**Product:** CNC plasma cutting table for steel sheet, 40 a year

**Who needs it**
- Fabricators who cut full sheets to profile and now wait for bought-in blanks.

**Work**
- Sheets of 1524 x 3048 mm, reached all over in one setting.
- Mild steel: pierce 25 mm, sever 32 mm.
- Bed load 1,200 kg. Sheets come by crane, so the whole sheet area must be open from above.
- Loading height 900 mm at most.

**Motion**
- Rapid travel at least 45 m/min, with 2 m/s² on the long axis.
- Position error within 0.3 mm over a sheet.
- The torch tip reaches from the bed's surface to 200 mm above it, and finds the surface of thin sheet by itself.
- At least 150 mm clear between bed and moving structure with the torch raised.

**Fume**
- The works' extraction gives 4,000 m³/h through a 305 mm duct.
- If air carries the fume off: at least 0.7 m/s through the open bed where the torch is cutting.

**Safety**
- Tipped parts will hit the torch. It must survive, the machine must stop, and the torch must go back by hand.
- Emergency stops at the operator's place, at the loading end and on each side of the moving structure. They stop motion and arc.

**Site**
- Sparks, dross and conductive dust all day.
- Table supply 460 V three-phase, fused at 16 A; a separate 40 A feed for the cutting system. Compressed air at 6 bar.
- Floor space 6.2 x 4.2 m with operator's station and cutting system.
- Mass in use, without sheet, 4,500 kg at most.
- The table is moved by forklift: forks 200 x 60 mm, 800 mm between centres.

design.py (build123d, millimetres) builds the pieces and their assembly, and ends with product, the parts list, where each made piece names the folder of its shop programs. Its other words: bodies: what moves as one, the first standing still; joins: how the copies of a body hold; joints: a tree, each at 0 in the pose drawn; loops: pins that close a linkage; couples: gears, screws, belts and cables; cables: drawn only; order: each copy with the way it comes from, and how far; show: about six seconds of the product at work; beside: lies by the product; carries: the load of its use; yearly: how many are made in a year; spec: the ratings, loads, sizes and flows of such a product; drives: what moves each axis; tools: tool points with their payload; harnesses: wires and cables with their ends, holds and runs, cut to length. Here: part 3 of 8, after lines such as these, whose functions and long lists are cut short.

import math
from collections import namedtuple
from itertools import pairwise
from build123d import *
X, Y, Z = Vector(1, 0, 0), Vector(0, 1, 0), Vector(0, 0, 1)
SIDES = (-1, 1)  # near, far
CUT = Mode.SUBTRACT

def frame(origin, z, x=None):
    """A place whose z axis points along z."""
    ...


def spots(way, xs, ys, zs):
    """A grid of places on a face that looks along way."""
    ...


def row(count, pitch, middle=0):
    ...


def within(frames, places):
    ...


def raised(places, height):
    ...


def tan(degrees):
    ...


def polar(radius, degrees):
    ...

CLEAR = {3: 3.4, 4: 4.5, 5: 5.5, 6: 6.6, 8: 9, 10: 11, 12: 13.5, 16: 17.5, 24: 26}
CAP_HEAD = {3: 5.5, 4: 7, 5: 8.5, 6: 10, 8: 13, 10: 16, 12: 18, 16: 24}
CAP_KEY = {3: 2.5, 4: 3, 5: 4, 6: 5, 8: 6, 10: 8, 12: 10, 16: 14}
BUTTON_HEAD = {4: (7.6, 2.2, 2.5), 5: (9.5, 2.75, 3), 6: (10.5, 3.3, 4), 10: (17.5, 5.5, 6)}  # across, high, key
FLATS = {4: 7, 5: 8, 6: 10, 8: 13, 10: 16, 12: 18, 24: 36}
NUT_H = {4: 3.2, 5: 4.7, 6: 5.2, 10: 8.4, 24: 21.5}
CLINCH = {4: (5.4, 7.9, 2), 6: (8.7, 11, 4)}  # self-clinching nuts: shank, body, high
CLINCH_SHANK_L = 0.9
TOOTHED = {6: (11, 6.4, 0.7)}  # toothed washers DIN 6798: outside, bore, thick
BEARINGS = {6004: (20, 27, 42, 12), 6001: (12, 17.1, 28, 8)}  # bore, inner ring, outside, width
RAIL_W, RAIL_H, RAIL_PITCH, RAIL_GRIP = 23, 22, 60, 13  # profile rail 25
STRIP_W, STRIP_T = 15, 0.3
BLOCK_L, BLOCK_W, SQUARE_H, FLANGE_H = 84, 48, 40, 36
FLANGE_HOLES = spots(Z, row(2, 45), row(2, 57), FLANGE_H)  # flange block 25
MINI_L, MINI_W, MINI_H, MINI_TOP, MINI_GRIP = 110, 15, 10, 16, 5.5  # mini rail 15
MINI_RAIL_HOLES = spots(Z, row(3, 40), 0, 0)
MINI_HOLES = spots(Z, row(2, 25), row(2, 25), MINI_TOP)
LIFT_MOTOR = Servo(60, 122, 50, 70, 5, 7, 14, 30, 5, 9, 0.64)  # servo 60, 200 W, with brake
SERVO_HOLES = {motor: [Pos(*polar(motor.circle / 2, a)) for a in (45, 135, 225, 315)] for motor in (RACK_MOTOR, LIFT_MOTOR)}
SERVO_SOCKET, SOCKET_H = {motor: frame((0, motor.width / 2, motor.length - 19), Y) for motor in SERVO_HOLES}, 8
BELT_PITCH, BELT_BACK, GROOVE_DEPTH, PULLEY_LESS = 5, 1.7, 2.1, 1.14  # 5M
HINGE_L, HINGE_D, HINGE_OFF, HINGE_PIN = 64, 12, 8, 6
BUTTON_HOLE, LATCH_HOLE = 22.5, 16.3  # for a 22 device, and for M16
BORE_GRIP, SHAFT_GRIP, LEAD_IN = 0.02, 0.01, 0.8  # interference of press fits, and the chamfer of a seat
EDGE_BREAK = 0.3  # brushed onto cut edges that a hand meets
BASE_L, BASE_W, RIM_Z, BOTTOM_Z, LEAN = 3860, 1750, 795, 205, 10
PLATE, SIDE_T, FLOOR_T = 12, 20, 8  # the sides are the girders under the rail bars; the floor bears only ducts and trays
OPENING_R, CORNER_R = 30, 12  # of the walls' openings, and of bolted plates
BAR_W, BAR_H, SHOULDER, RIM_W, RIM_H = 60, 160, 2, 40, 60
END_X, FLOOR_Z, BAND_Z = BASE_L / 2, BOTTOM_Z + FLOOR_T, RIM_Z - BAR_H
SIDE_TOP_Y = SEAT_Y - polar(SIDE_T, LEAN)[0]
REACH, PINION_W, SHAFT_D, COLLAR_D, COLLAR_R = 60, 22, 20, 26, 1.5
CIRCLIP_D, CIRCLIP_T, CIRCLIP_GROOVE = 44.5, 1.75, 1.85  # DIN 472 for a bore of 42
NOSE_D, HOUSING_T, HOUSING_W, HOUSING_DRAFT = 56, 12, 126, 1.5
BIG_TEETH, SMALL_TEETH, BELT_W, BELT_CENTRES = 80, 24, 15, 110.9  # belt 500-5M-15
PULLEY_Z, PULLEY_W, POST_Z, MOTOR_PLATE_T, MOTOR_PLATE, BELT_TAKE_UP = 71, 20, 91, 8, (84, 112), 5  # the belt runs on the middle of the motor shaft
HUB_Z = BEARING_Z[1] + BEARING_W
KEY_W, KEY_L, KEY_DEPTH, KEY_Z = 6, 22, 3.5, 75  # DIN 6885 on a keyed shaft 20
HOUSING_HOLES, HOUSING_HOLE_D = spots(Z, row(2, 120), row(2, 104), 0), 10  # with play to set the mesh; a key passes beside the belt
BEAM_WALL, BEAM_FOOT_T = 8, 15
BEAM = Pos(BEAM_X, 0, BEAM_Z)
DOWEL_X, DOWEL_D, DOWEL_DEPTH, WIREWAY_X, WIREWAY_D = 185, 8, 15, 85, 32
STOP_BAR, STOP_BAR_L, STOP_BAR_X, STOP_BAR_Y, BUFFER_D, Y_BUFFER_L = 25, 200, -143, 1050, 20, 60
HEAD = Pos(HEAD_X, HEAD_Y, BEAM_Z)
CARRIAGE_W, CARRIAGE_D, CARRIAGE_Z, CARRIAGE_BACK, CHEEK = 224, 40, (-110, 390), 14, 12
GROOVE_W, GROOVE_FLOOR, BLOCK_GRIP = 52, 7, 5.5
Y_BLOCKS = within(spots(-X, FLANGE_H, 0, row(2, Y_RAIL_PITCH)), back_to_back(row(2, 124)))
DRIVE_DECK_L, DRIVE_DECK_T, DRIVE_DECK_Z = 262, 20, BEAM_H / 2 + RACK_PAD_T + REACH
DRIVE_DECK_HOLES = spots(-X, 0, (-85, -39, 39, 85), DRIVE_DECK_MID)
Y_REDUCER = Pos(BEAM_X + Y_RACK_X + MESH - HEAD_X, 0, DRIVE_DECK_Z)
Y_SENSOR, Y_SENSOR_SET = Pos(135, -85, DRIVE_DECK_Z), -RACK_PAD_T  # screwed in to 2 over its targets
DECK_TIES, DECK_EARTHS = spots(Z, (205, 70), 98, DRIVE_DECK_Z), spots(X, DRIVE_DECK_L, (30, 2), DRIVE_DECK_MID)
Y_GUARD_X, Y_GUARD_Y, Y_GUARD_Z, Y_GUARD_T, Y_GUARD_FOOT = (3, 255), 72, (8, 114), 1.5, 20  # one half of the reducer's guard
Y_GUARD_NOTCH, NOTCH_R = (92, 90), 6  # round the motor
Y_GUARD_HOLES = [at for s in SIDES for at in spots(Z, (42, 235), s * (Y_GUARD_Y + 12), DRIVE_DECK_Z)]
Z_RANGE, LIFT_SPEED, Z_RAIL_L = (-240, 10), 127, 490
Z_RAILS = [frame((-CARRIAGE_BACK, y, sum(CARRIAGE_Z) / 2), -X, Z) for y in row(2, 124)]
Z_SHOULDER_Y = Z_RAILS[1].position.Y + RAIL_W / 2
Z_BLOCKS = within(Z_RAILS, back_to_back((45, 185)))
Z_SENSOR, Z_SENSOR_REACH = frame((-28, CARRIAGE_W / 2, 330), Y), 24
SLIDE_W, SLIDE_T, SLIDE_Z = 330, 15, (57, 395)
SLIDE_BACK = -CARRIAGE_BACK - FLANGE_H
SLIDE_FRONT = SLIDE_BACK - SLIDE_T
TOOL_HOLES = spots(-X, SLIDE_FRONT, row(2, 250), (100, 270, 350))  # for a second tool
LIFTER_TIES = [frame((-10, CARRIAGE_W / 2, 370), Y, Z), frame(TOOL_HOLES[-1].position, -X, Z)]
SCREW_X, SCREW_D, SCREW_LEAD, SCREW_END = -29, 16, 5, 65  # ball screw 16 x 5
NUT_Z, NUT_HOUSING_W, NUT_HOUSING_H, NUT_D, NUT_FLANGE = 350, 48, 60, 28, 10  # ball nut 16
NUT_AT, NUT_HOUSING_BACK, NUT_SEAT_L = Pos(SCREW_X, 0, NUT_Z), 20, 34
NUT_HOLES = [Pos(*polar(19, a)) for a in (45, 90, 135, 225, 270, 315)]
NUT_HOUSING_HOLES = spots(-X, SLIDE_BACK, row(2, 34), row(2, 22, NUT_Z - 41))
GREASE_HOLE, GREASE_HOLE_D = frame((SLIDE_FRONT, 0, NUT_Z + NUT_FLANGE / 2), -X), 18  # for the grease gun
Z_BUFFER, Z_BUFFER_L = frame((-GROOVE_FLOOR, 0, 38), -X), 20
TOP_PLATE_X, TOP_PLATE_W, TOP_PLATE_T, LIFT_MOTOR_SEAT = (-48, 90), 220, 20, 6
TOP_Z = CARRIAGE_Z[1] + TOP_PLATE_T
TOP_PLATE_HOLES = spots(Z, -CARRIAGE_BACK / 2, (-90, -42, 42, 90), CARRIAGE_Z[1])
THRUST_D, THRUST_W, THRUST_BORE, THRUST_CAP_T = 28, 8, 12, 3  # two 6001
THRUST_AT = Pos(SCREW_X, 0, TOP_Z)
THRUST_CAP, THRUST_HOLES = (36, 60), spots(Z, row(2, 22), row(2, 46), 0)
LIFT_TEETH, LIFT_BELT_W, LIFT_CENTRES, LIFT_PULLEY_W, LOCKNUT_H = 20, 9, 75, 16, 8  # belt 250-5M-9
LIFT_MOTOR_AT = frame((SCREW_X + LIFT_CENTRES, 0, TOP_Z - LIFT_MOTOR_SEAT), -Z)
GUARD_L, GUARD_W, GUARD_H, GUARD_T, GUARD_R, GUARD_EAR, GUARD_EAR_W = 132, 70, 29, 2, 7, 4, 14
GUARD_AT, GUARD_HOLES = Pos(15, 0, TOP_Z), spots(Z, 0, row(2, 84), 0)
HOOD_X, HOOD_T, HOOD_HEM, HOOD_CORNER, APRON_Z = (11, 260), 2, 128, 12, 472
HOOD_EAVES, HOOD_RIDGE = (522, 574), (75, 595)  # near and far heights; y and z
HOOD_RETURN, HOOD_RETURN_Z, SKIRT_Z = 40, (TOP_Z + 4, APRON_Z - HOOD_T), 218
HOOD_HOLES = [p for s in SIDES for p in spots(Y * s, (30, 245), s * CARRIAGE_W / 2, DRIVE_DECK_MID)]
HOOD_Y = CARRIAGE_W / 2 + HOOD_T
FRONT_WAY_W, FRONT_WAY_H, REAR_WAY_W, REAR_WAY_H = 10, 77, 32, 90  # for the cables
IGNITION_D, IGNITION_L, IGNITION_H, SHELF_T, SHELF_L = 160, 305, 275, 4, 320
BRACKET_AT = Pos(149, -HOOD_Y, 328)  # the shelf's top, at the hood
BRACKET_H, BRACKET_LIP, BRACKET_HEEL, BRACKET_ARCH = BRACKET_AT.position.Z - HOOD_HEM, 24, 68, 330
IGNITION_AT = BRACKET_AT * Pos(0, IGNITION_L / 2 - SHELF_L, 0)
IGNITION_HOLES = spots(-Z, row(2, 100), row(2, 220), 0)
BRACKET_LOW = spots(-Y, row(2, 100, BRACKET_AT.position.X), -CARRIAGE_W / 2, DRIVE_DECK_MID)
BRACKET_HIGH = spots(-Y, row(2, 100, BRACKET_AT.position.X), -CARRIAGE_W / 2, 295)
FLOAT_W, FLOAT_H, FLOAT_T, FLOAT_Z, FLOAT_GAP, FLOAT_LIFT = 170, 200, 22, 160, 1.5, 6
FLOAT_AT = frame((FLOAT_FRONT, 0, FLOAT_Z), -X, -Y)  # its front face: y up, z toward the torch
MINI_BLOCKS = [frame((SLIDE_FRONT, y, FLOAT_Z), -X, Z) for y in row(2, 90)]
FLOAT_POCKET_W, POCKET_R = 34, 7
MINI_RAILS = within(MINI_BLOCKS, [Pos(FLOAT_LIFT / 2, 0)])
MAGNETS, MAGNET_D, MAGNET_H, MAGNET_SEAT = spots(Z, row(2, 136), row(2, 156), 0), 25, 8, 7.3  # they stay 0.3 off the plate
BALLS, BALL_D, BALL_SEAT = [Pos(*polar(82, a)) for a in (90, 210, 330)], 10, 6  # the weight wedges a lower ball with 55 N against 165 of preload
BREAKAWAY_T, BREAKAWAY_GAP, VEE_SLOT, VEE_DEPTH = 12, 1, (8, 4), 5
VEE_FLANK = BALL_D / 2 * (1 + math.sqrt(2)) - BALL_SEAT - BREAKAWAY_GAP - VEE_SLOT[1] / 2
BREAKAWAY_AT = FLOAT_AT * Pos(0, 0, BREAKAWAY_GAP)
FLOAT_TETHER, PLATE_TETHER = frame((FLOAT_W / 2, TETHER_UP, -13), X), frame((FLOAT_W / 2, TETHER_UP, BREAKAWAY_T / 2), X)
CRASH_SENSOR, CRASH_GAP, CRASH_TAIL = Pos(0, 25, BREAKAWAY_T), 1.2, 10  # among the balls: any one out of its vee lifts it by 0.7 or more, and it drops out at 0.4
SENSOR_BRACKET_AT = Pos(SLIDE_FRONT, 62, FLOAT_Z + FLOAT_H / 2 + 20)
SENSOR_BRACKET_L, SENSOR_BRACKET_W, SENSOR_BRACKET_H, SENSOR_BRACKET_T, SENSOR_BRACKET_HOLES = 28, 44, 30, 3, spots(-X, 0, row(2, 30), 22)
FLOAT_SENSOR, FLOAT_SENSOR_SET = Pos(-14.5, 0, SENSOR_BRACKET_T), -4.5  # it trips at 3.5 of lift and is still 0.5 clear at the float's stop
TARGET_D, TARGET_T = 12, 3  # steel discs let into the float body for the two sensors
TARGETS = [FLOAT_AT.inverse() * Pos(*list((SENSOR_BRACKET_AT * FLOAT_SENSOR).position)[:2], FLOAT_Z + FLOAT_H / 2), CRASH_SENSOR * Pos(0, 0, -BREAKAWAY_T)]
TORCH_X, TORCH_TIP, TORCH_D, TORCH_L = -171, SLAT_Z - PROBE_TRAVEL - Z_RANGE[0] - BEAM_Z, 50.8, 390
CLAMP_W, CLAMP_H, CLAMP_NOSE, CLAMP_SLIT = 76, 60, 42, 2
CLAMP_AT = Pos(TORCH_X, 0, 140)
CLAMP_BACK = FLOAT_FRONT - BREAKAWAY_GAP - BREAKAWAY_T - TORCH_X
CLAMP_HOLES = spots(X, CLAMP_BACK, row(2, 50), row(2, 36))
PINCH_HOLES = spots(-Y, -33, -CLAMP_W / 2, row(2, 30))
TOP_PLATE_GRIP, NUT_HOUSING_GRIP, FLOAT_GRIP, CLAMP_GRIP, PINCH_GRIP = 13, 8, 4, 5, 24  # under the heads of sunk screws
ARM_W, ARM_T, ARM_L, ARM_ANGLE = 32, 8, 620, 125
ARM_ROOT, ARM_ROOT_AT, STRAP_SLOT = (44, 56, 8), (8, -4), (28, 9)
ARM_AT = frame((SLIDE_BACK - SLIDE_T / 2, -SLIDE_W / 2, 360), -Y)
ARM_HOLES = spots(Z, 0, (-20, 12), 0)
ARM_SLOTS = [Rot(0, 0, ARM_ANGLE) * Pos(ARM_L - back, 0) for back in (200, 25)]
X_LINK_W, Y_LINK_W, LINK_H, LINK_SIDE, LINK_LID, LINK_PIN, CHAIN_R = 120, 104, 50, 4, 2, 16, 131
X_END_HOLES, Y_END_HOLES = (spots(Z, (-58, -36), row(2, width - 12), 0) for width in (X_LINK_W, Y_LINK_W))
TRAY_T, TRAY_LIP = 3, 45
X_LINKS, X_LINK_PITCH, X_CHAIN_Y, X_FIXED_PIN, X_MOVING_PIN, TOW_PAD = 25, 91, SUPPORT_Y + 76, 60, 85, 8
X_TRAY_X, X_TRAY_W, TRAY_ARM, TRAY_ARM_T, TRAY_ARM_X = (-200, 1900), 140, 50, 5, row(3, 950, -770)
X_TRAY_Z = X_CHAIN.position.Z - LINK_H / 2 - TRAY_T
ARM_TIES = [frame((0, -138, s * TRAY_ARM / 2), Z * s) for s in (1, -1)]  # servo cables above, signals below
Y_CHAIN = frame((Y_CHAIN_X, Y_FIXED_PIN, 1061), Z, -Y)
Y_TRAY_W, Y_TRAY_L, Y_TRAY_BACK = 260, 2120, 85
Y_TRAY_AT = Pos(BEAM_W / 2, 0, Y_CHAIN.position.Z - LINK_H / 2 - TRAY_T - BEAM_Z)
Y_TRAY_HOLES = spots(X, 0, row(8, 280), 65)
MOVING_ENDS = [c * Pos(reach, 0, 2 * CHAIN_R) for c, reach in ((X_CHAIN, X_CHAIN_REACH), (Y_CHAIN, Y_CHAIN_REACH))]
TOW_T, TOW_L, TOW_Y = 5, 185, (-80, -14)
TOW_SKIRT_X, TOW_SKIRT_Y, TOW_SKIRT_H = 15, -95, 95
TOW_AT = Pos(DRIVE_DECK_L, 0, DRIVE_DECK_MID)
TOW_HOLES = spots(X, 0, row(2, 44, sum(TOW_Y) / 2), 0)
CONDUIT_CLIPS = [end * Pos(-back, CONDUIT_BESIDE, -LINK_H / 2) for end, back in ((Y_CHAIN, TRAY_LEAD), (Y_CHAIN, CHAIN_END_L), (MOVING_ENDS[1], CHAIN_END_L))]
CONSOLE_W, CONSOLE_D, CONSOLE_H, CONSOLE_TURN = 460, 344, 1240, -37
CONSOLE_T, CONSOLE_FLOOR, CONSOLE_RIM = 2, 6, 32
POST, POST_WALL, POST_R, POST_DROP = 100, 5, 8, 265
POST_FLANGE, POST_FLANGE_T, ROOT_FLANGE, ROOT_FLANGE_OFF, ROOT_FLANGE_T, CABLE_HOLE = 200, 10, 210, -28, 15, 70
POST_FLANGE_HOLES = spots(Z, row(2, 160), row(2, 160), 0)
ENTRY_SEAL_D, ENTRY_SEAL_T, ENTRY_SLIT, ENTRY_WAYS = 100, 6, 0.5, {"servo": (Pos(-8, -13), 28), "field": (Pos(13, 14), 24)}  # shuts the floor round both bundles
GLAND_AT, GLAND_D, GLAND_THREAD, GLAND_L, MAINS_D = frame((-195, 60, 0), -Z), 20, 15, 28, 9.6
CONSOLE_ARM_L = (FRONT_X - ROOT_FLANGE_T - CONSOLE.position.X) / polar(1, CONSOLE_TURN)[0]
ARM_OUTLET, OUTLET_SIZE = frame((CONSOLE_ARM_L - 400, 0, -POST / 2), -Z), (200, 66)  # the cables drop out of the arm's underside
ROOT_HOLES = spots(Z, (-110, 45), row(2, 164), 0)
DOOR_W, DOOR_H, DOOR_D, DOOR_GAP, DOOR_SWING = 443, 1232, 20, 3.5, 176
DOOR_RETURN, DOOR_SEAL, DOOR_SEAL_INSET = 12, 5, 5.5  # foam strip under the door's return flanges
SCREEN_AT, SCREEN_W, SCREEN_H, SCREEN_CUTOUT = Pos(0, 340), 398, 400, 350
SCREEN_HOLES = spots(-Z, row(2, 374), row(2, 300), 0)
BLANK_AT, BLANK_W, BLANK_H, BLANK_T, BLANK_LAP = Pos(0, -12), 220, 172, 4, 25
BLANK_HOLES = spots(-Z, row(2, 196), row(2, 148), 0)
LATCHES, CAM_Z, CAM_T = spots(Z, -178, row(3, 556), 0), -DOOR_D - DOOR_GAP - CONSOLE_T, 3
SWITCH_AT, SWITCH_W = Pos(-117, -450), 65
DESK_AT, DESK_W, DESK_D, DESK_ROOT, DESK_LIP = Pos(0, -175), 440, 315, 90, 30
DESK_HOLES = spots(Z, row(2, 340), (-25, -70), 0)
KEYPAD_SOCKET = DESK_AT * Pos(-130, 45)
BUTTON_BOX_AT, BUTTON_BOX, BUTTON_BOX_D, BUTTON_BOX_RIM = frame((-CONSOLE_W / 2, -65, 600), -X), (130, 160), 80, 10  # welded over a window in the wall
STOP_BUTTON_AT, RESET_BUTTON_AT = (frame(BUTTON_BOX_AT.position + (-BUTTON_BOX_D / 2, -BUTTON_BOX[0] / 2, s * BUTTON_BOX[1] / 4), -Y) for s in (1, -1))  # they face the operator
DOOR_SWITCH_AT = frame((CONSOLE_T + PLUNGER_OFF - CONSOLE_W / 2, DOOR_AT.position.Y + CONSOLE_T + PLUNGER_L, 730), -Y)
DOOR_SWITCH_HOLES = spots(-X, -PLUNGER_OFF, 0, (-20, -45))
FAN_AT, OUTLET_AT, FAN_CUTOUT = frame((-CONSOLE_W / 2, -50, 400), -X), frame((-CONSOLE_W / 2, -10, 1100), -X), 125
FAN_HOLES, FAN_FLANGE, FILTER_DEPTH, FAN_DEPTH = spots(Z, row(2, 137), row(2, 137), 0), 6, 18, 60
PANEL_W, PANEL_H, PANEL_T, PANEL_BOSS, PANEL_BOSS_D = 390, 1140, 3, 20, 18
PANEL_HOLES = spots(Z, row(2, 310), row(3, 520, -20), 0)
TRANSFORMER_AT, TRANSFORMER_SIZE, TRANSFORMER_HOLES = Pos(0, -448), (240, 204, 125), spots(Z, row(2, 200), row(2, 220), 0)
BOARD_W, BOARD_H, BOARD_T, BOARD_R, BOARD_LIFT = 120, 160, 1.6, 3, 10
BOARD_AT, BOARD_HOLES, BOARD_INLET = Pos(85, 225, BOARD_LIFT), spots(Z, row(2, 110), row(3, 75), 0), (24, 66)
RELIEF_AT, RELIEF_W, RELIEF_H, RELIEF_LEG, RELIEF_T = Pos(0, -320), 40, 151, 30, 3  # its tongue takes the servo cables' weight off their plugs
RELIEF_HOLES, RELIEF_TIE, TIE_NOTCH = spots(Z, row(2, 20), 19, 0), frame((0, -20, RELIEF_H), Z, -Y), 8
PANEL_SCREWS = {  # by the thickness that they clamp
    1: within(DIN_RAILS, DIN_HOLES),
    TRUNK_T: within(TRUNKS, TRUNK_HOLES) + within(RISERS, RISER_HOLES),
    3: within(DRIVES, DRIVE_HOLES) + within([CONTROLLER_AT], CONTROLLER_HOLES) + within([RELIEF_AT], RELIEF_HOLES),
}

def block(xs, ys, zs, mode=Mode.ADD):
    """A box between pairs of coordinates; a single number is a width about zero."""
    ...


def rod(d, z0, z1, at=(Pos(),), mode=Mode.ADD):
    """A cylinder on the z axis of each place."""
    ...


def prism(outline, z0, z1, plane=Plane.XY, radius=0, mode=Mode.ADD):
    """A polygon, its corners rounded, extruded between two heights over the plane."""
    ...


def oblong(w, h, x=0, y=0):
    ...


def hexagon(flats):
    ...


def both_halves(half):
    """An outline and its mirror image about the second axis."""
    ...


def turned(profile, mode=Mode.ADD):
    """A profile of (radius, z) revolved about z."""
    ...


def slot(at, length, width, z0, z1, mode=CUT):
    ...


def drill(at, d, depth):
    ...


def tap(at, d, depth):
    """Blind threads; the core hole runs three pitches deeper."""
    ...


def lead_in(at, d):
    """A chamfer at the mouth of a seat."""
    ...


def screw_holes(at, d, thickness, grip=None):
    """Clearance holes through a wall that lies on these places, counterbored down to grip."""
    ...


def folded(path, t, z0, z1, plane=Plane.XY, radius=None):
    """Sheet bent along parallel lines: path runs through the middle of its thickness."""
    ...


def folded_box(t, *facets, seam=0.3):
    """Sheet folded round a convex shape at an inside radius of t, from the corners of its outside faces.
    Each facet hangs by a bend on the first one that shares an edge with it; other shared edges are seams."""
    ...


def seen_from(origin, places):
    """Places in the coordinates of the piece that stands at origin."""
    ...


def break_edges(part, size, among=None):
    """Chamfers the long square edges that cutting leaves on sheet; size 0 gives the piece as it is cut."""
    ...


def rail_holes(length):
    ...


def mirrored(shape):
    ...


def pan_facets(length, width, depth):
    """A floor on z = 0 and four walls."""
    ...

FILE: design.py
def make_tray_arm():
    """From the outer edge of the tray inward, mitred to the side plate's lean."""
    root = SIDE_TOP_Y + SIDE_T / polar(1, LEAN)[0] - (BAND_Z - X_TRAY_Z + TRAY_ARM / 2) * tan(LEAN) - X_CHAIN_Y
    with BuildPart() as part:
        with BuildSketch(Plane.XZ.offset(-X_TRAY_W / 2)):
            RectangleRounded(TRAY_ARM, TRAY_ARM, 8)
            RectangleRounded(TRAY_ARM - 2 * TRAY_ARM_T, TRAY_ARM - 2 * TRAY_ARM_T, 8 - TRAY_ARM_T, mode=CUT)
        extrude(amount=X_TRAY_W - root)
        split(bisect_by=Plane((0, root, 0), z_dir=(0, *polar(1, -LEAN))))
        drill(ARM_TIES, 6, TRAY_ARM_T)
    return part.part


def make_y_tray(edge=EDGE_BREAK):
    t = TRAY_T
    with BuildPart() as part:
        folded([(t / 2, Y_TRAY_BACK), (t / 2, t / 2), (Y_TRAY_W - t / 2, t / 2), (Y_TRAY_W - t / 2, TRAY_LIP)], t, -Y_TRAY_L / 2, Y_TRAY_L / 2, Plane.XZ)
        screw_holes(Y_TRAY_HOLES, 6, t)
        drill(seen_from(BEAM * Y_TRAY_AT, raised(within([Y_CHAIN], Y_END_HOLES), -LINK_H / 2)), CLINCH[6][0], t)
        drill(seen_from(BEAM * Y_TRAY_AT, CONDUIT_CLIPS[:2]), CLEAR[6], t)
        break_edges(part, edge)
    return part.part


# ================================================================ Torch station
def make_carriage():
    """A channel: the Y blocks bear on its back, the Z rails and the screw lie inside."""
    with BuildPart() as part:
        block((-CARRIAGE_D, 0), CARRIAGE_W, CARRIAGE_Z)
        block((-CARRIAGE_D, -CARRIAGE_BACK), CARRIAGE_W - 2 * CHEEK, CARRIAGE_Z, CUT)
        block((-CARRIAGE_D, -GROOVE_FLOOR), GROOVE_W, CARRIAGE_Z, CUT)
        block((-CARRIAGE_BACK - SHOULDER, -CARRIAGE_BACK), (Z_SHOULDER_Y, CARRIAGE_W / 2), CARRIAGE_Z)  # the datum of the Z rails
        screw_holes(within(Y_BLOCKS, FLANGE_HOLES) + DRIVE_DECK_HOLES, 8, CARRIAGE_BACK + SHOULDER, BLOCK_GRIP)  # flange block 25 table
        drill(within(Z_RAILS, rail_holes(Z_RAIL_L)) + [Z_BUFFER], 6, CARRIAGE_BACK)  # rail bed 25
        tap(TOP_PLATE_HOLES, 6, 15)
        tap(LIFTER_TIES[:1], 6, 12)
        drill([Z_SENSOR], 12, CHEEK)
    return part.part


def make_drive_deck():
    with BuildPart() as part:
        block((0, DRIVE_DECK_L), CARRIAGE_W, (DRIVE_DECK_Z - DRIVE_DECK_T, DRIVE_DECK_Z))
        drill([Y_REDUCER], NOSE_D + 2, DRIVE_DECK_T)
        drill(within([Y_REDUCER], HOUSING_HOLES), 8, DRIVE_DECK_T)
        drill([Y_SENSOR], 12, DRIVE_DECK_T)
        tap(DRIVE_DECK_HOLES, 8, 22)
        tap(HOOD_HOLES + BRACKET_LOW + within([TOW_AT], TOW_HOLES) + DECK_EARTHS, 6, 18)
        drill(Y_GUARD_HOLES, 5, DRIVE_DECK_T)
    return part.part


def make_reducer_guard_far():
    """Keeps hands and cables from the Y belt; the carriage and the hood's back close its ends."""
    t, (hem, top), (front, back) = Y_GUARD_T, Y_GUARD_Z, Y_GUARD_X
    wall, holes = Y_GUARD_Y - t / 2, raised(Y_GUARD_HOLES[2:], -DRIVE_DECK_Z)
    with BuildPart() as part:
        folded([(0.5, top - t / 2), (wall, top - t / 2), (wall, hem)], t, front, back, Plane.YZ)
        for hole in holes:
            folded([(wall, hem), (wall, t / 2), (Y_GUARD_Y + Y_GUARD_FOOT, t / 2)], t, *row(2, Y_GUARD_FOOT, hole.position.X), Plane.YZ)
        prism(oblong(2 * Y_GUARD_NOTCH[0], Y_GUARD_NOTCH[1], back), top - t, top, radius=NOTCH_R, mode=CUT)
        screw_holes(holes, 5, t)
    return part.part


def make_reducer_guard_near():
    return mirrored(make_reducer_guard_far())


def make_top_plate():
    """Carries the screw's bearings; the lifter motor hangs in a pocket and slides to tension its belt."""
    with BuildPart() as part:
        block(TOP_PLATE_X, TOP_PLATE_W, (CARRIAGE_Z[1], TOP_Z))
        screw_holes(TOP_PLATE_HOLES, 6, TOP_PLATE_T, TOP_PLATE_GRIP)
        drill([THRUST_AT], THRUST_D, 2 * THRUST_W)  # housing seat 6001
        lead_in([THRUST_AT], THRUST_D)
        drill([THRUST_AT], THRUST_D - 5, TOP_PLATE_T)
        tap(within([THRUST_AT], THRUST_HOLES) + within([GUARD_AT], GUARD_HOLES), 4, 11)
        prism(oblong(LIFT_MOTOR.width + 10, LIFT_MOTOR.width + 6), 0, TOP_PLATE_T, Plane(LIFT_MOTOR_AT), POCKET_R, CUT)
        slot([LIFT_MOTOR_AT], LIFT_MOTOR.spigot + 4, LIFT_MOTOR.spigot + 0.1, -LIFT_MOTOR_SEAT, 0)
        slot(within([LIFT_MOTOR_AT], SERVO_HOLES[LIFT_MOTOR]), CLEAR[5] + 4, CLEAR[5], -LIFT_MOTOR_SEAT, 0)
    return part.part


def make_bearing_cap():
    with BuildPart() as part:
        prism(oblong(*THRUST_CAP), 0, THRUST_CAP_T, radius=5)
        rod(THRUST_D - 4, 0, THRUST_CAP_T, mode=CUT)
        screw_holes(THRUST_HOLES, 4, THRUST_CAP_T)
    return part.part


def make_belt_guard():
    with BuildPart() as part:
        prism(oblong(GUARD_L, GUARD_W), 0, GUARD_H, radius=GUARD_R)
        fillet(part.edges().group_by(Axis.Z)[-1], GUARD_T)
        slot([Rot(0, 0, 90)], GUARD_W + 2 * GUARD_EAR_W, GUARD_EAR_W, 0, GUARD_EAR, Mode.ADD)
        prism(oblong(GUARD_L - 2 * GUARD_T, GUARD_W - 2 * GUARD_T), 0, GUARD_H - GUARD_T, radius=GUARD_R - GUARD_T, mode=CUT)
        screw_holes(GUARD_HOLES, 4, GUARD_EAR)
    return part.part


def make_nut_housing():
    with BuildPart() as part:
        block((SLIDE_BACK - SCREW_X, NUT_HOUSING_BACK), NUT_HOUSING_W, (-NUT_HOUSING_H, 0))
        drill([Pos()], NUT_D, NUT_SEAT_L)  # nut housing 16
        lead_in([Pos()], NUT_D)
        drill([Pos()], SCREW_D + 2, NUT_HOUSING_H)
        tap(NUT_HOLES, 5, 12)
        tap(seen_from(NUT_AT, NUT_HOUSING_HOLES), 6, 14)
    return part.part


def make_slide_plate():
    with BuildPart() as part:
        block((SLIDE_FRONT, SLIDE_BACK), SLIDE_W, SLIDE_Z)
        screw_holes(within(Z_BLOCKS, FLANGE_HOLES), 8, SLIDE_T, BLOCK_GRIP)  # flange block 25 table
        screw_holes(NUT_HOUSING_HOLES, 6, SLIDE_T, NUT_HOUSING_GRIP)
        tap(within(MINI_RAILS, MINI_RAIL_HOLES), 3, 8)
        drill(within([SENSOR_BRACKET_AT], SENSOR_BRACKET_HOLES), 4, SLIDE_T)
        tap(within([ARM_AT], ARM_HOLES), 6, 15)
        drill(TOOL_HOLES, 6, SLIDE_T)
        drill([GREASE_HOLE], GREASE_HOLE_D, SLIDE_T)
    return part.part

def make_float_body():
    """Rides on two short rails, whose ends stop it in its pockets."""
    floor = MINI_TOP - FLOAT_GAP - FLOAT_T
    with BuildPart() as part:
        prism(oblong(FLOAT_W, FLOAT_H), -FLOAT_T, 0, radius=3)
        for place in seen_from(FLOAT_AT, MINI_BLOCKS):
            prism(oblong(FLOAT_POCKET_W, MINI_L + FLOAT_LIFT, place.position.X), -FLOAT_T, floor, radius=POCKET_R, mode=CUT)
        screw_holes(seen_from(FLOAT_AT, within(MINI_BLOCKS, MINI_HOLES)), 3, -floor, FLOAT_GRIP)
        drill(MAGNETS, MAGNET_D + 0.1, MAGNET_SEAT)
        drill(TARGETS, TARGET_D + 0.2, TARGET_T)
        drill(BALLS, BALL_D - BORE_GRIP, BALL_SEAT)
        tap([FLOAT_TETHER], 5, 12)
    return part.part


def make_sensor_target():
    with BuildPart() as part:
        rod(TARGET_D, 0, TARGET_T)
    return part.part


def make_breakaway_plate():
    """The magnets draw its three radial vees onto the balls."""
    with BuildPart() as part:
        prism(oblong(FLOAT_W, FLOAT_H), 0, BREAKAWAY_T, radius=3)
        slot([frame(ball.position, Z, ball.position) for ball in BALLS], *VEE_SLOT, 0, VEE_DEPTH)
        chamfer([edge for mouth in part.faces().sort_by(Axis.Z)[0].inner_wires() for edge in mouth.edges()], VEE_FLANK)
        screw_holes(seen_from(BREAKAWAY_AT, within([CLAMP_AT], CLAMP_HOLES)), 6, BREAKAWAY_T, CLAMP_GRIP)
        drill([CRASH_SENSOR], 8, BREAKAWAY_T)
        tap([PLATE_TETHER], 5, 12)
    return part.part


def make_torch_clamp():
    """For a 2 inch machine torch; two screws draw the slit shut."""
    with BuildPart() as part:
        block((-CLAMP_NOSE, CLAMP_BACK), CLAMP_W, CLAMP_H)
        chamfer(part.edges().filter_by(Axis.Z).group_by(Axis.X)[0], 2)
        Cylinder(TORCH_D / 2, CLAMP_H, mode=CUT)
        block((-CLAMP_NOSE, 0), CLAMP_SLIT, CLAMP_H, CUT)
        tap(PINCH_HOLES, 6, CLAMP_W / 2 + 20)
        screw_holes(raised(PINCH_HOLES, -CLAMP_W / 2), 6, CLAMP_W / 2, PINCH_GRIP)
        tap(CLAMP_HOLES, 6, 18)
    return part.part


def make_sensor_bracket():
    t = SENSOR_BRACKET_T
    with BuildPart() as part:
        folded([(-SENSOR_BRACKET_L, t / 2), (-t / 2, t / 2), (-t / 2, SENSOR_BRACKET_H)], t, *row(2, SENSOR_BRACKET_W), Plane.XZ)
        screw_holes(SENSOR_BRACKET_HOLES, 4, t)
        drill([FLOAT_SENSOR], 8, t)
    return part.part


def make_lead_arm(edge=EDGE_BREAK):
    """Holds the arch of the torch lead clear of the head; straps pass through its slots."""
    with BuildPart() as part:
        with BuildSketch():
            with Locations(ARM_ROOT_AT):
                RectangleRounded(*ARM_ROOT)
            with Locations(polar(ARM_L / 2, ARM_ANGLE)):
                SlotCenterToCenter(ARM_L, ARM_W, rotation=ARM_ANGLE)
        extrude(amount=ARM_T)
        slot(ARM_SLOTS, *STRAP_SLOT, 0, ARM_T)
        screw_holes(ARM_HOLES, 6, ARM_T)
        break_edges(part, edge)
    return part.part


def hood_outline(bottoms, inset, lap=0):
    """From the near hem over the ridge to the far hem, inset from the outside; lap sets the near wall further in."""
    ridge = Vector(HOOD_RIDGE)
    eaves = [Vector(y, z) for y, z in zip((-HOOD_Y - HOOD_T, HOOD_Y), HOOD_EAVES)]
    near, far = ((eave - ridge).normalized() for eave in eaves)
    peak = ridge + (near + far) * inset / near.cross(far).length
    walls = (eaves[0].X + inset + lap, eaves[1].X - inset)
    tops = [(y, peak.Y + (y - peak.X) * way.Y / way.X) for y, way in zip(walls, (near, far))]
    return [(walls[0], bottoms[0]), tops[0], (peak.X, peak.Y), tops[1], (walls[1], bottoms[1])]


def hood_flank(top):
    """The near side up to this height, its lower front corner cut off."""
    front, back = HOOD_X
    return [(front, top), (front, HOOD_HEM + HOOD_CORNER), (front + HOOD_CORNER, HOOD_HEM), (back, HOOD_HEM), (back, top)]


def make_hood():
    """The roof and the far side; its near lip laps over the side panel, down to the apron's edge."""
    with BuildPart() as part:
        folded(hood_outline((APRON_Z, HOOD_HEM), HOOD_T / 2), HOOD_T, *HOOD_X, Plane.YZ)
        prism(oblong(2 * FRONT_WAY_W, 2 * FRONT_WAY_H, HOOD_X[0], HOOD_HEM), -HOOD_Y, 0, Plane.XZ, NOTCH_R, CUT)
        screw_holes(HOOD_HOLES[2:], 6, HOOD_T)
    return part.part


def make_hood_side():
    """A return flange borders the front opening, between the apron and the top plate."""
    t, front, (low, high) = HOOD_T, HOOD_X[0], HOOD_RETURN_Z
    with BuildPart() as part:
        prism(hood_flank(HOOD_EAVES[0] - 2 * t), HOOD_Y - t, HOOD_Y, Plane.XZ)
        block((front, front + 3 * t), 2 * HOOD_Y, (low - t, high + t), CUT)  # bend reliefs
        folded([(front + 3 * t, t / 2 - HOOD_Y), (front + t / 2, t / 2 - HOOD_Y), (front + t / 2, HOOD_RETURN - HOOD_Y)], t, low, high)
        screw_holes(HOOD_HOLES[:2] + BRACKET_LOW + BRACKET_HIGH, 6, t)
    return part.part


def make_hood_apron():
    with BuildPart() as part:
        prism(hood_outline([APRON_Z] * 2, HOOD_T, HOOD_T), 0, HOOD_T, Plane.YZ, HOOD_T)
    return part.part


def make_hood_back():
    with BuildPart() as part:
        prism(hood_outline([DRIVE_DECK_Z + 1] * 2, HOOD_T, HOOD_T), -HOOD_T, 0, Plane.YZ, HOOD_T)
        prism(oblong(REAR_WAY_W, 2 * REAR_WAY_H, Y_GUARD_Y + REAR_WAY_W / 2, DRIVE_DECK_Z), -HOOD_T, 0, Plane.YZ, REAR_WAY_W / 2 - 1, CUT)
    return part.part


def make_ignition_bracket():
    """A shelf between two arched cheeks; its foot widens to the skirt of the hood's side."""
    t = SHELF_T
    x, _, z = BRACKET_AT.position
    with BuildPart() as part:
        folded([(-SHELF_L, -t / 2), (-t / 2, -t / 2), (-t / 2, -BRACKET_H)], t, t - IGNITION_D / 2, IGNITION_D / 2 - t, Plane.YZ)
        prism([(u - x, v - z) for u, v in hood_flank(SKIRT_Z)], 0, t, Plane.XZ)
        screw_holes(seen_from(BRACKET_AT, within([IGNITION_AT], IGNITION_HOLES) + raised(HOOD_HOLES[:2] + BRACKET_LOW + BRACKET_HIGH, HOOD_T)), 6, t)
    return part.part


def make_bracket_cheek():
    lip, heel, skirt = (-SHELF_L, -BRACKET_LIP), (-BRACKET_HEEL, -BRACKET_H), SKIRT_Z - BRACKET_AT.position.Z
    with BuildPart() as part:
        with BuildSketch(Plane.YZ):
            with BuildLine():
                RadiusArc(lip, heel, BRACKET_ARCH)
                Polyline(heel, (-SHELF_T, -BRACKET_H), (-SHELF_T, skirt), (0, skirt), (0, 0), (-SHELF_L, 0), lip)
            make_face()
        extrude(amount=SHELF_T / 2, both=True)
    return part.part


def make_tow_bracket():
    """A skirt inside the carrier's loop stiffens it, and carries the hood's lower side on to the rear."""
    holes = seen_from(HEAD * TOW_AT, raised(within(MOVING_ENDS[1:], Y_END_HOLES), -LINK_H / 2))
    level, skirt = holes[0].position.Z - TOW_T / 2, TOW_SKIRT_Y + TOW_T / 2
    with BuildPart() as part:
        folded([(TOW_T / 2, -DRIVE_DECK_T / 2), (TOW_T / 2, level), (TOW_L, level)], TOW_T, -TOW_Y[1], -TOW_Y[0], Plane.XZ)
        folded([(TOW_Y[0], level), (skirt, level), (skirt, level + TOW_T / 2 - TOW_SKIRT_H)], TOW_T, TOW_SKIRT_X, TOW_L, Plane.YZ)
        screw_holes(TOW_HOLES, 6, TOW_T)
        drill(holes, 6, TOW_T)
        drill(seen_from(HEAD * TOW_AT, CONDUIT_CLIPS[2:]), CLEAR[6], TOW_T)
    return part.part


# ================================================================ Console
def post_section():
    with BuildSketch() as sketch:
        RectangleRounded(POST, POST, POST_R)
        RectangleRounded(POST - 2 * POST_WALL, POST - 2 * POST_WALL, POST_R - POST_WALL, mode=CUT)
    return sketch.sketch


def make_console_post():
    """From the middle of its mitre upward."""
    with BuildPart() as part:
        extrude(Pos(0, 0, -POST) * post_section(), POST + POST_DROP - POST_FLANGE_T)
        split(bisect_by=Plane((0, 0, 0), z_dir=(-1, 0, 1)))
    return part.part


def make_console_arm():
    with BuildPart() as part:
        extrude(Plane.YZ.offset(-POST) * post_section(), CONSOLE_ARM_L + 2 * POST)
        split(bisect_by=Plane((0, 0, 0), z_dir=(1, 0, -1)))
        split(bisect_by=Plane((CONSOLE_ARM_L, 0, 0), z_dir=polar(-1, -CONSOLE_TURN)))
        slot([ARM_OUTLET], *OUTLET_SIZE, -POST_WALL, 0)
    return part.part


def make_post_flange():
    with BuildPart() as part:
        prism(oblong(POST_FLANGE, POST_FLANGE), -POST_FLANGE_T, 0, radius=CORNER_R)
        drill([Pos()], CABLE_HOLE, POST_FLANGE_T)
        drill(POST_FLANGE_HOLES, 10, POST_FLANGE_T)
    return part.part


def make_root_flange():
    with BuildPart() as part:
        prism(oblong(ROOT_FLANGE, ROOT_FLANGE, ROOT_FLANGE_OFF), 0, ROOT_FLANGE_T, radius=CORNER_R)
        screw_holes(ROOT_HOLES, 12, ROOT_FLANGE_T)
    return part.part


def make_console_shell(edge=EDGE_BREAK):
    t = CONSOLE_T
    with BuildPart() as part:
        folded(both_halves([((CONSOLE_W - t) / 2, t - CONSOLE_D / 2), ((CONSOLE_W - t) / 2, (CONSOLE_D - t) / 2)]), t, 0, CONSOLE_H)
        prism(oblong(*(side - 2 * BUTTON_BOX_RIM for side in BUTTON_BOX)), -t, 0, Plane(BUTTON_BOX_AT), NOTCH_R, CUT)
        for place in (FAN_AT, OUTLET_AT):
            prism(oblong(FAN_CUTOUT, FAN_CUTOUT), -t, 0, Plane(place), mode=CUT)
        drill(within([FAN_AT, OUTLET_AT], FAN_HOLES), CLINCH[4][0], t)
        screw_holes(within([DOOR_SWITCH_AT], DOOR_SWITCH_HOLES), 4, t)
        break_edges(part, edge)
    return part.part


def make_button_box():
    """A pan, open toward the console; one side carries the stop and the reset button."""
    with BuildPart() as part:
        folded_box(CONSOLE_T, *pan_facets(*BUTTON_BOX, -BUTTON_BOX_D))
        drill(seen_from(BUTTON_BOX_AT * Pos(0, 0, BUTTON_BOX_D), [STOP_BUTTON_AT, RESET_BUTTON_AT]), BUTTON_HOLE, CONSOLE_T)  # 22 hole
    return part.part


def make_console_frame(edge=EDGE_BREAK):
    with BuildPart() as part:
        with BuildSketch():
            Rectangle(CONSOLE_W, CONSOLE_H)
            RectangleRounded(CONSOLE_W - 2 * CONSOLE_RIM, CONSOLE_H - 2 * CONSOLE_RIM - 4, 6, mode=CUT)
        extrude(amount=-CONSOLE_T)
        break_edges(part, edge)
    return part.part


def make_console_roof(thickness=CONSOLE_T):
    with BuildPart() as part:
        prism(oblong(CONSOLE_W - 2 * CONSOLE_T, CONSOLE_D - 2 * CONSOLE_T), 0, thickness, radius=CONSOLE_T)
    return part.part


def make_console_floor():
    with BuildPart() as part:
        add(make_console_roof(CONSOLE_FLOOR))
        rod(CABLE_HOLE, 0, CONSOLE_FLOOR, mode=CUT)
        screw_holes(POST_FLANGE_HOLES, 10, CONSOLE_FLOOR)
        drill([GLAND_AT], GLAND_D + 0.5, CONSOLE_FLOOR)
    return part.part


def make_entry_seal():
    """Slit, so that it goes round the finished bundles."""
    with BuildPart() as part:
        rod(ENTRY_SEAL_D, 0, ENTRY_SEAL_T)
        for at, d in ENTRY_WAYS.values():
            rod(d, 0, ENTRY_SEAL_T, [at], CUT)
            prism(oblong(ENTRY_SEAL_D, ENTRY_SLIT, ENTRY_SEAL_D / 2), 0, ENTRY_SEAL_T, Plane(frame(at.position, Z, at.position)), mode=CUT)
    return part.part


def make_console_door():
    """A pan; the return flanges of its long sides stiffen it and bear on the gasket."""
    t, rim, opening = CONSOLE_T, oblong(DOOR_W, DOOR_H), oblong(DOOR_W - 2 * DOOR_RETURN, DOOR_H - 2 * DOOR_RETURN)
    flanges = [[(*c, -DOOR_D) for c in (rim[k - 1], rim[k], opening[k], opening[k - 1])] for k in (0, 2)]
    with BuildPart() as part:
        folded_box(t, *pan_facets(DOOR_W, DOOR_H, -DOOR_D), *flanges)
        prism(oblong(SCREEN_CUTOUT, SCREEN_CUTOUT), -t, 0, Plane(SCREEN_AT), 3, CUT)
        prism(oblong(BLANK_W - 2 * BLANK_LAP, BLANK_H - 2 * BLANK_LAP), -t, 0, Plane(BLANK_AT), 3, CUT)
        screw_holes(within([SCREEN_AT], SCREEN_HOLES) + within([BLANK_AT], BLANK_HOLES), 4, t)
        drill(within([DESK_AT], DESK_HOLES), CLEAR[6], t)
        drill([*LATCHES, KEYPAD_SOCKET], LATCH_HOLE, t)
        drill([SWITCH_AT], BUTTON_HOLE, t)  # 22 hole
    return part.part


def make_door_lip():
    """Carries the sealing face across an end of the door, between the mitres of its flanges."""
    with BuildPart() as part:
        prism(both_halves([(DOOR_W / 2 - 1 - inset, -inset) for inset in (DOOR_RETURN, CONSOLE_T)]), 0, CONSOLE_T)
    return part.part


def make_blanking_plate():
    with BuildPart() as part:
        prism(oblong(BLANK_W, BLANK_H), 0, BLANK_T, radius=4)
        drill(BLANK_HOLES, 4, BLANK_T)
    return part.part


def make_console_shelf():
    half = DESK_W / 2
    with BuildPart() as part:
        folded_box(
            CONSOLE_T,
            [(-half, 0, 0), (half, 0, 0), (half, 0, DESK_D), (-half, 0, DESK_D)],
            *([(-half, 0, z), (half, 0, z), (half, -drop, z), (-half, -drop, z)] for z, drop in ((0, DESK_ROOT), (DESK_D, DESK_LIP))),
            *([(x, 0, 0), (x, 0, DESK_D), (x, -DESK_LIP, DESK_D), (x, -DESK_ROOT, 0)] for x in (-half, half)),
        )
        screw_holes(DESK_HOLES, 6, CONSOLE_T)
    return part.part


def make_panel_boss():
    return make_ring(PANEL_BOSS_D, 8, PANEL_BOSS)


def make_backplate():
    with BuildPart() as part:
        prism(oblong(PANEL_W, PANEL_H), -PANEL_T, 0, radius=5)
        drill(PANEL_HOLES, CLEAR[8], PANEL_T)
        drill([hole for holes in PANEL_SCREWS.values() for hole in holes], 5, PANEL_T)
        drill(within([TRANSFORMER_AT], TRANSFORMER_HOLES), 6, PANEL_T)
        drill(raised(within([BOARD_AT], BOARD_HOLES), -BOARD_LIFT), 3, PANEL_T)
    return part.part


def make_cable_bracket():
    """Notches in its tongue keep the tie in place."""
    t = RELIEF_T
    with BuildPart() as part:
        folded([(RELIEF_LEG, t / 2), (0, t / 2), (0, RELIEF_H - t / 2), (-RELIEF_LEG, RELIEF_H - t / 2)], t, -RELIEF_W / 2, RELIEF_W / 2, Plane.YZ)
        slot(spots(Z, row(2, RELIEF_W), RELIEF_TIE.position.Y, RELIEF_H), 2 * TIE_NOTCH, TIE_NOTCH, -t, 0)
        screw_holes(RELIEF_HOLES, 5, t)
    return part.part


def make_interface_board():
    """Couples the sensors, the valves and the plasma source to the controller."""
    with BuildPart() as part:
        prism(oblong(BOARD_W, BOARD_H), 0, BOARD_T, radius=BOARD_R)
        rod(3.2, 0, BOARD_T, BOARD_HOLES, CUT)
    return part.part


# ================================================================ Bought: fasteners
def make_ring(outside, bore, height):
    with BuildPart() as part:
        rod(outside, 0, height)
        rod(bore, 0, height, mode=CUT)
    return part.part


def shank(d, length):
    return [(0, -length), (d / 2 - 0.5, -length), (d / 2, 0.5 - length), (d / 2, 0)]


def make_cap_screw(d, length):
    with BuildPart() as part:
        turned([*shank(d, length), (CAP_HEAD[d] / 2, 0), (CAP_HEAD[d] / 2, d), (0, d)])
        prism(hexagon(CAP_KEY[d]), 0.45 * d, d, mode=CUT)
    return part.part


def make_button_screw(d, length):
    across, high, key = BUTTON_HEAD[d]
    with BuildPart() as part:
        turned([*shank(d, length), (across / 2, 0), (across / 2, 0.15 * high), (0.45 * across, 0.45 * high), (0.25 * across, high), (0, high)])
        prism(hexagon(key), 0.4 * high, high, mode=CUT)
    return part.part


def make_washer_screw(screw, washer):
    """A screw with a captive washer, ISO 10644; the washer's face is the origin."""
    across, _, t = washer
    with BuildPart() as part:
        rod(across, 0, t)
        with Locations((0, 0, t)):
            add(screw)
    return part.part


def make_clinch_nut(d):
    neck, body, high = CLINCH[d]
    with BuildPart() as part:
        rod(body, 0, high)
        rod(neck, -CLINCH_SHANK_L, 0)
        rod(d, -CLINCH_SHANK_L, high, mode=CUT)
    return part.part


def make_hex_bolt(d, length, head):
    with BuildPart() as part:
        turned([*shank(d, length), (0, 0)])
        prism(hexagon(FLATS[d]), 0, head)
    return part.part


def make_set_screw(d, length):
    with BuildPart() as part:
        turned([*shank(d, length), (0, 0)])
        prism(hexagon(d / 2), -0.4 * d, 0, mode=CUT)
    return part.part


def make_nut(d, height=None, flats=None):
    with BuildPart() as part:
        prism(hexagon(flats or FLATS[d]), 0, height or NUT_H[d])
        rod(d, 0, height or NUT_H[d], mode=CUT)
    return part.part


def make_pin(d, length, edge):
    with BuildPart() as part:
        rod(d, 0, length)
        chamfer(part.edges().filter_by(GeomType.CIRCLE), edge)
    return part.part


def make_pull_dowel():
    with BuildPart() as part:
        add(make_pin(DOWEL_D, DOWEL_DEPTH + BEAM_FOOT_T, LEAD_IN))
        drill([Pos(0, 0, DOWEL_DEPTH + BEAM_FOOT_T)], 5, 8)
    return part.part


def make_clevis_pin(d, grip):
    with BuildPart() as part:
        turned([(0, 3), (d / 2 + 2, 3), (d / 2 + 2, 0), (d / 2, 0), (d / 2, -grip), (3.5, -grip), (3.5, -grip - 0.95), (d / 2, -grip - 0.95), (d / 2, -grip - 3), (0, -grip - 3)])
    return part.part


def make_pin_clip():
    with BuildPart() as part:
        add(make_ring(14, 7, 0.9))
        block((0, 7), 5.8, (0, 0.9), CUT)
    return part.part


def make_toothed_washer(d):
    outside, _, thickness = TOOTHED[d]
    with BuildPart() as part:
        add(make_ring(*TOOTHED[d]))
        with PolarLocations(outside / 2, 12):
            Box(d / 3, d / 8, 2 * thickness, mode=CUT)
    return part.part


def make_bearing_ring(size, outer):
    bore, shoulder, outside, width = BEARINGS[size]
    return make_ring(outside, shoulder + 0.1, width) if outer else make_ring(shoulder, bore, width)


def make_circlip():
    with BuildPart() as part:
        add(make_ring(CIRCLIP_D, CIRCLIP_D - 7.5, CIRCLIP_T))
        block((0, CIRCLIP_D), 12, (0, CIRCLIP_T), CUT)
        rod(2, 0, CIRCLIP_T, [Pos(*polar(CIRCLIP_D / 2 - 2.2, s * 23)) for s in SIDES], CUT)
    return part.part


def make_key():
    with BuildPart() as part:
        slot([Pos()], KEY_L, KEY_W, -KEY_DEPTH, KEY_W - KEY_DEPTH, Mode.ADD)
    return part.part


def make_ball():
    with BuildPart() as part:
        Sphere(BALL_D / 2)
    return part.part


def make_buffer(length, stud, d=BUFFER_D, screw=6):
    with BuildPart() as part:
        turned([*shank(screw, stud), (d / 2, 0), (d / 2, length - 2), (d / 2 - 2, length), (0, length)])
    return part.part


def make_hinge_fork():
    """The fixed leaf of a weld-on barrel hinge."""
    with BuildPart() as part:
        Cylinder(HINGE_D / 2, HINGE_L)
        block(4, (0, HINGE_OFF), HINGE_L)
        Cylinder(HINGE_D / 2 + 0.3, HINGE_L / 2, mode=CUT)
        Cylinder(HINGE_PIN / 2, HINGE_L, mode=CUT)
    return part.part


def make_hinge_knuckle():
    """Both leaves are welded on in a jig, on one rod; the play takes up what the welds draw."""
    length = HINGE_L / 2 - 1
    with BuildPart() as part:
        Cylinder(HINGE_D / 2, length)
        block((-HINGE_OFF, 0), 4, length)
        Cylinder(HINGE_PIN / 2 + 0.15, length, mode=CUT)
    return part.part


# ================================================================ Bought: guides and drives
def rail_section(play=0):
    return both_halves([(u + play, v) for u, v in ((RAIL_W / 2, -play), (RAIL_W / 2, 6 + play), (7.5, 10 + play), (7.5, 12.5 - play), (RAIL_W / 2, 16.5 - play), (RAIL_W / 2, 19.5 + play), (9, RAIL_H + play))])


def strip_section():
    return both_halves([(STRIP_W / 2 + STRIP_T, RAIL_H - STRIP_T), (STRIP_W / 2, RAIL_H)])


def make_rail(length):
    with BuildPart() as part:
        prism(rail_section(), -length / 2, length / 2, Plane.YZ)
        prism(strip_section(), -length / 2, length / 2, Plane.YZ, mode=CUT)
        rod(7, 0, RAIL_H, rail_holes(length), CUT)
        rod(11, RAIL_GRIP, RAIL_H, rail_holes(length), CUT)
    return part.part


def make_rail_strip(length):
    with BuildPart() as part:
        prism(strip_section(), -length / 2, length / 2, Plane.YZ)
    return part.part


def make_rail_block(height, width, holes, thread, depth):
    """A steel body between two end caps with wipers."""
    with BuildPart() as part:
        block(BLOCK_L, 47, (5.5, height - 3))
        block(58, BLOCK_W, (5.5, height))
        block(58, width, (height - 12, height))
        prism(rail_section(0.02), -BLOCK_L, BLOCK_L, Plane.YZ, mode=CUT)
        rod(6, 0, 8, spots(-X, -BLOCK_L / 2, 0, 28))  # grease nipple
        drill(holes, thread, depth)
    return part.part


def mini_section(play=0):
    return both_halves([(u + play, v) for u, v in ((MINI_W / 2, -play), (MINI_W / 2, 5.5), (6, 7), (MINI_W / 2, 8.5), (MINI_W / 2, MINI_H + play))])


def make_float_rail():
    with BuildPart() as part:
        prism(mini_section(), -MINI_L / 2, MINI_L / 2, Plane.YZ)
        screw_holes(MINI_RAIL_HOLES, 3, MINI_H, MINI_GRIP)
    return part.part


def make_float_block():
    with BuildPart() as part:
        block(59, 32, (4, MINI_TOP))
        prism(mini_section(0.03), -MINI_L, MINI_L, Plane.YZ, mode=CUT)
        drill(MINI_HOLES, 3, 5)
    return part.part


def make_servo_case(motor):
    """The flange lies on z = 0; one socket takes power, brake and encoder."""
    with BuildPart() as part:
        prism(oblong(motor.width, motor.width), 0, motor.length, radius=4)
        for a in (45, 135, 225, 315):
            prism(oblong(20, 20, *polar(motor.circle / 2 + 6, a)), motor.flange, motor.length, radius=5, mode=CUT)
        rod(motor.spigot - 0.03, -3, 0)
        screw_holes(SERVO_HOLES[motor], motor.screw, motor.flange)
        rod(motor.shaft + 0.1, -3, 60, mode=CUT)
        rod(20, 0, SOCKET_H, [SERVO_SOCKET[motor]])
    return part.part


def make_servo_shaft(motor):
    with BuildPart() as part:
        rod(motor.shaft, -motor.reach, 59.9)
        slot([frame((0, 0, -motor.reach / 2 - 2), X, Z)], motor.reach - 8, motor.key, 0, motor.key_top, Mode.ADD)
    return part.part


def pulley_r(teeth):
    return (teeth * BELT_PITCH / math.pi - PULLEY_LESS) / 2


def pulley_teeth(teeth, width):
    with BuildSketch() as sketch:
        Circle(pulley_r(teeth))
        with PolarLocations(pulley_r(teeth) - GROOVE_DEPTH + 1.5, teeth):
            Circle(1.5, mode=CUT)
    extrude(sketch.sketch, width)


def make_pulley(teeth, width, bore, key, keyway):
    """5M. The small ones have flanges and a set screw sunk below the teeth; the large one has a hub that bears on the inner ring."""
    r = pulley_r(teeth)
    with BuildPart() as part:
        pulley_teeth(teeth, width)
        if teeth == BIG_TEETH:
            turned([(0, 0), (22, 0), (22, HUB_Z - PULLEY_Z + 3), (COLLAR_D / 2, HUB_Z - PULLEY_Z + 3), (COLLAR_D / 2, HUB_Z - PULLEY_Z), (0, HUB_Z - PULLEY_Z)])
        else:
            rod(round(2 * r + 5), 0, 1, spots(Z, 0, 0, (0, width - 1)))
            rod(4, 0, 2 * r, spots(X, 0, 0, width / 2), CUT)
        rod(bore, -width, width, mode=CUT)
        if key:
            block((0, bore / 2 + keyway), key, (-width, width), CUT)
    return part.part


def make_belt(teeth_a, teeth_b, centres, width):
    a, b = pulley_r(teeth_a), pulley_r(teeth_b)
    wrap = math.degrees(math.acos((a - b) / centres))
    with BuildPart() as part:
        with BuildSketch():
            for more, mode in ((BELT_BACK, Mode.ADD), (0, CUT)):
                with BuildLine():
                    first = CenterArc((0, 0), a + more, wrap, 360 - 2 * wrap)
                    second = CenterArc((centres, 0), b + more, -wrap, 2 * wrap)
                    Line(first @ 1, second @ 0)
                    Line(second @ 1, first @ 0)
                make_face(mode=mode)
        extrude(amount=width / 2, both=True)
    return part.part


def make_ball_screw():
    """z = 0 at the top of its bearings; a flat takes the pulley's set screw."""
    top = LOCKNUT_H + LIFT_PULLEY_W
    with BuildPart() as part:
        rod(SCREW_D, SCREW_END - TOP_Z, -2 * THRUST_W)
        rod(THRUST_BORE, -2 * THRUST_W, LOCKNUT_H)
        rod(10, LOCKNUT_H, top)
        block((4, 5), 10, (LOCKNUT_H + 2, top), CUT)
    return part.part

def make_ball_nut():
    with BuildPart() as part:
        rod(48, 0, NUT_FLANGE)
        block(40, 48, (0, NUT_FLANGE), Mode.INTERSECT)
        rod(NUT_D - 0.04, -32, 0)
        rod(6, -1, 8, spots(-X, -20, 0, NUT_FLANGE / 2))  # grease nipple, toward the hole in the slide plate
        rod(SCREW_D + 0.1, -32, NUT_FLANGE, mode=CUT)
        screw_holes(NUT_HOLES, 5, NUT_FLANGE)
    return part.part


def make_sensor(d, reach, tail):
    """An inductive switch: it reaches into its bracket from z = 0, and its lock nut sits on the tail."""
    with BuildPart() as part:
        rod(d, -reach, tail - 5)
        rod(d - 1, tail - 5, tail)
    return part.part


def link_cheeks(width, x, to, outer):
    """The cheeks of a carrier's joint at x: the outer pair has the holes, the inner pair the pegs."""
    d, outside = LINK_H - 2 * LINK_LID - 1, width / 2 - (0 if outer else LINK_SIDE + 0.2)
    for s in SIDES:
        pin = spots(Y * s, x, 0, 0)
        rod(d, outside - LINK_SIDE, outside, pin)
        block((x, to), (s * (outside - LINK_SIDE), s * outside), d)
        rod(LINK_PIN + 0.3 * outer, outside - LINK_SIDE, width / 2, pin, CUT if outer else Mode.ADD)


def link_swing(pitch):
    return math.ceil(2 * math.degrees(math.asin(pitch / 2 / CHAIN_R)))
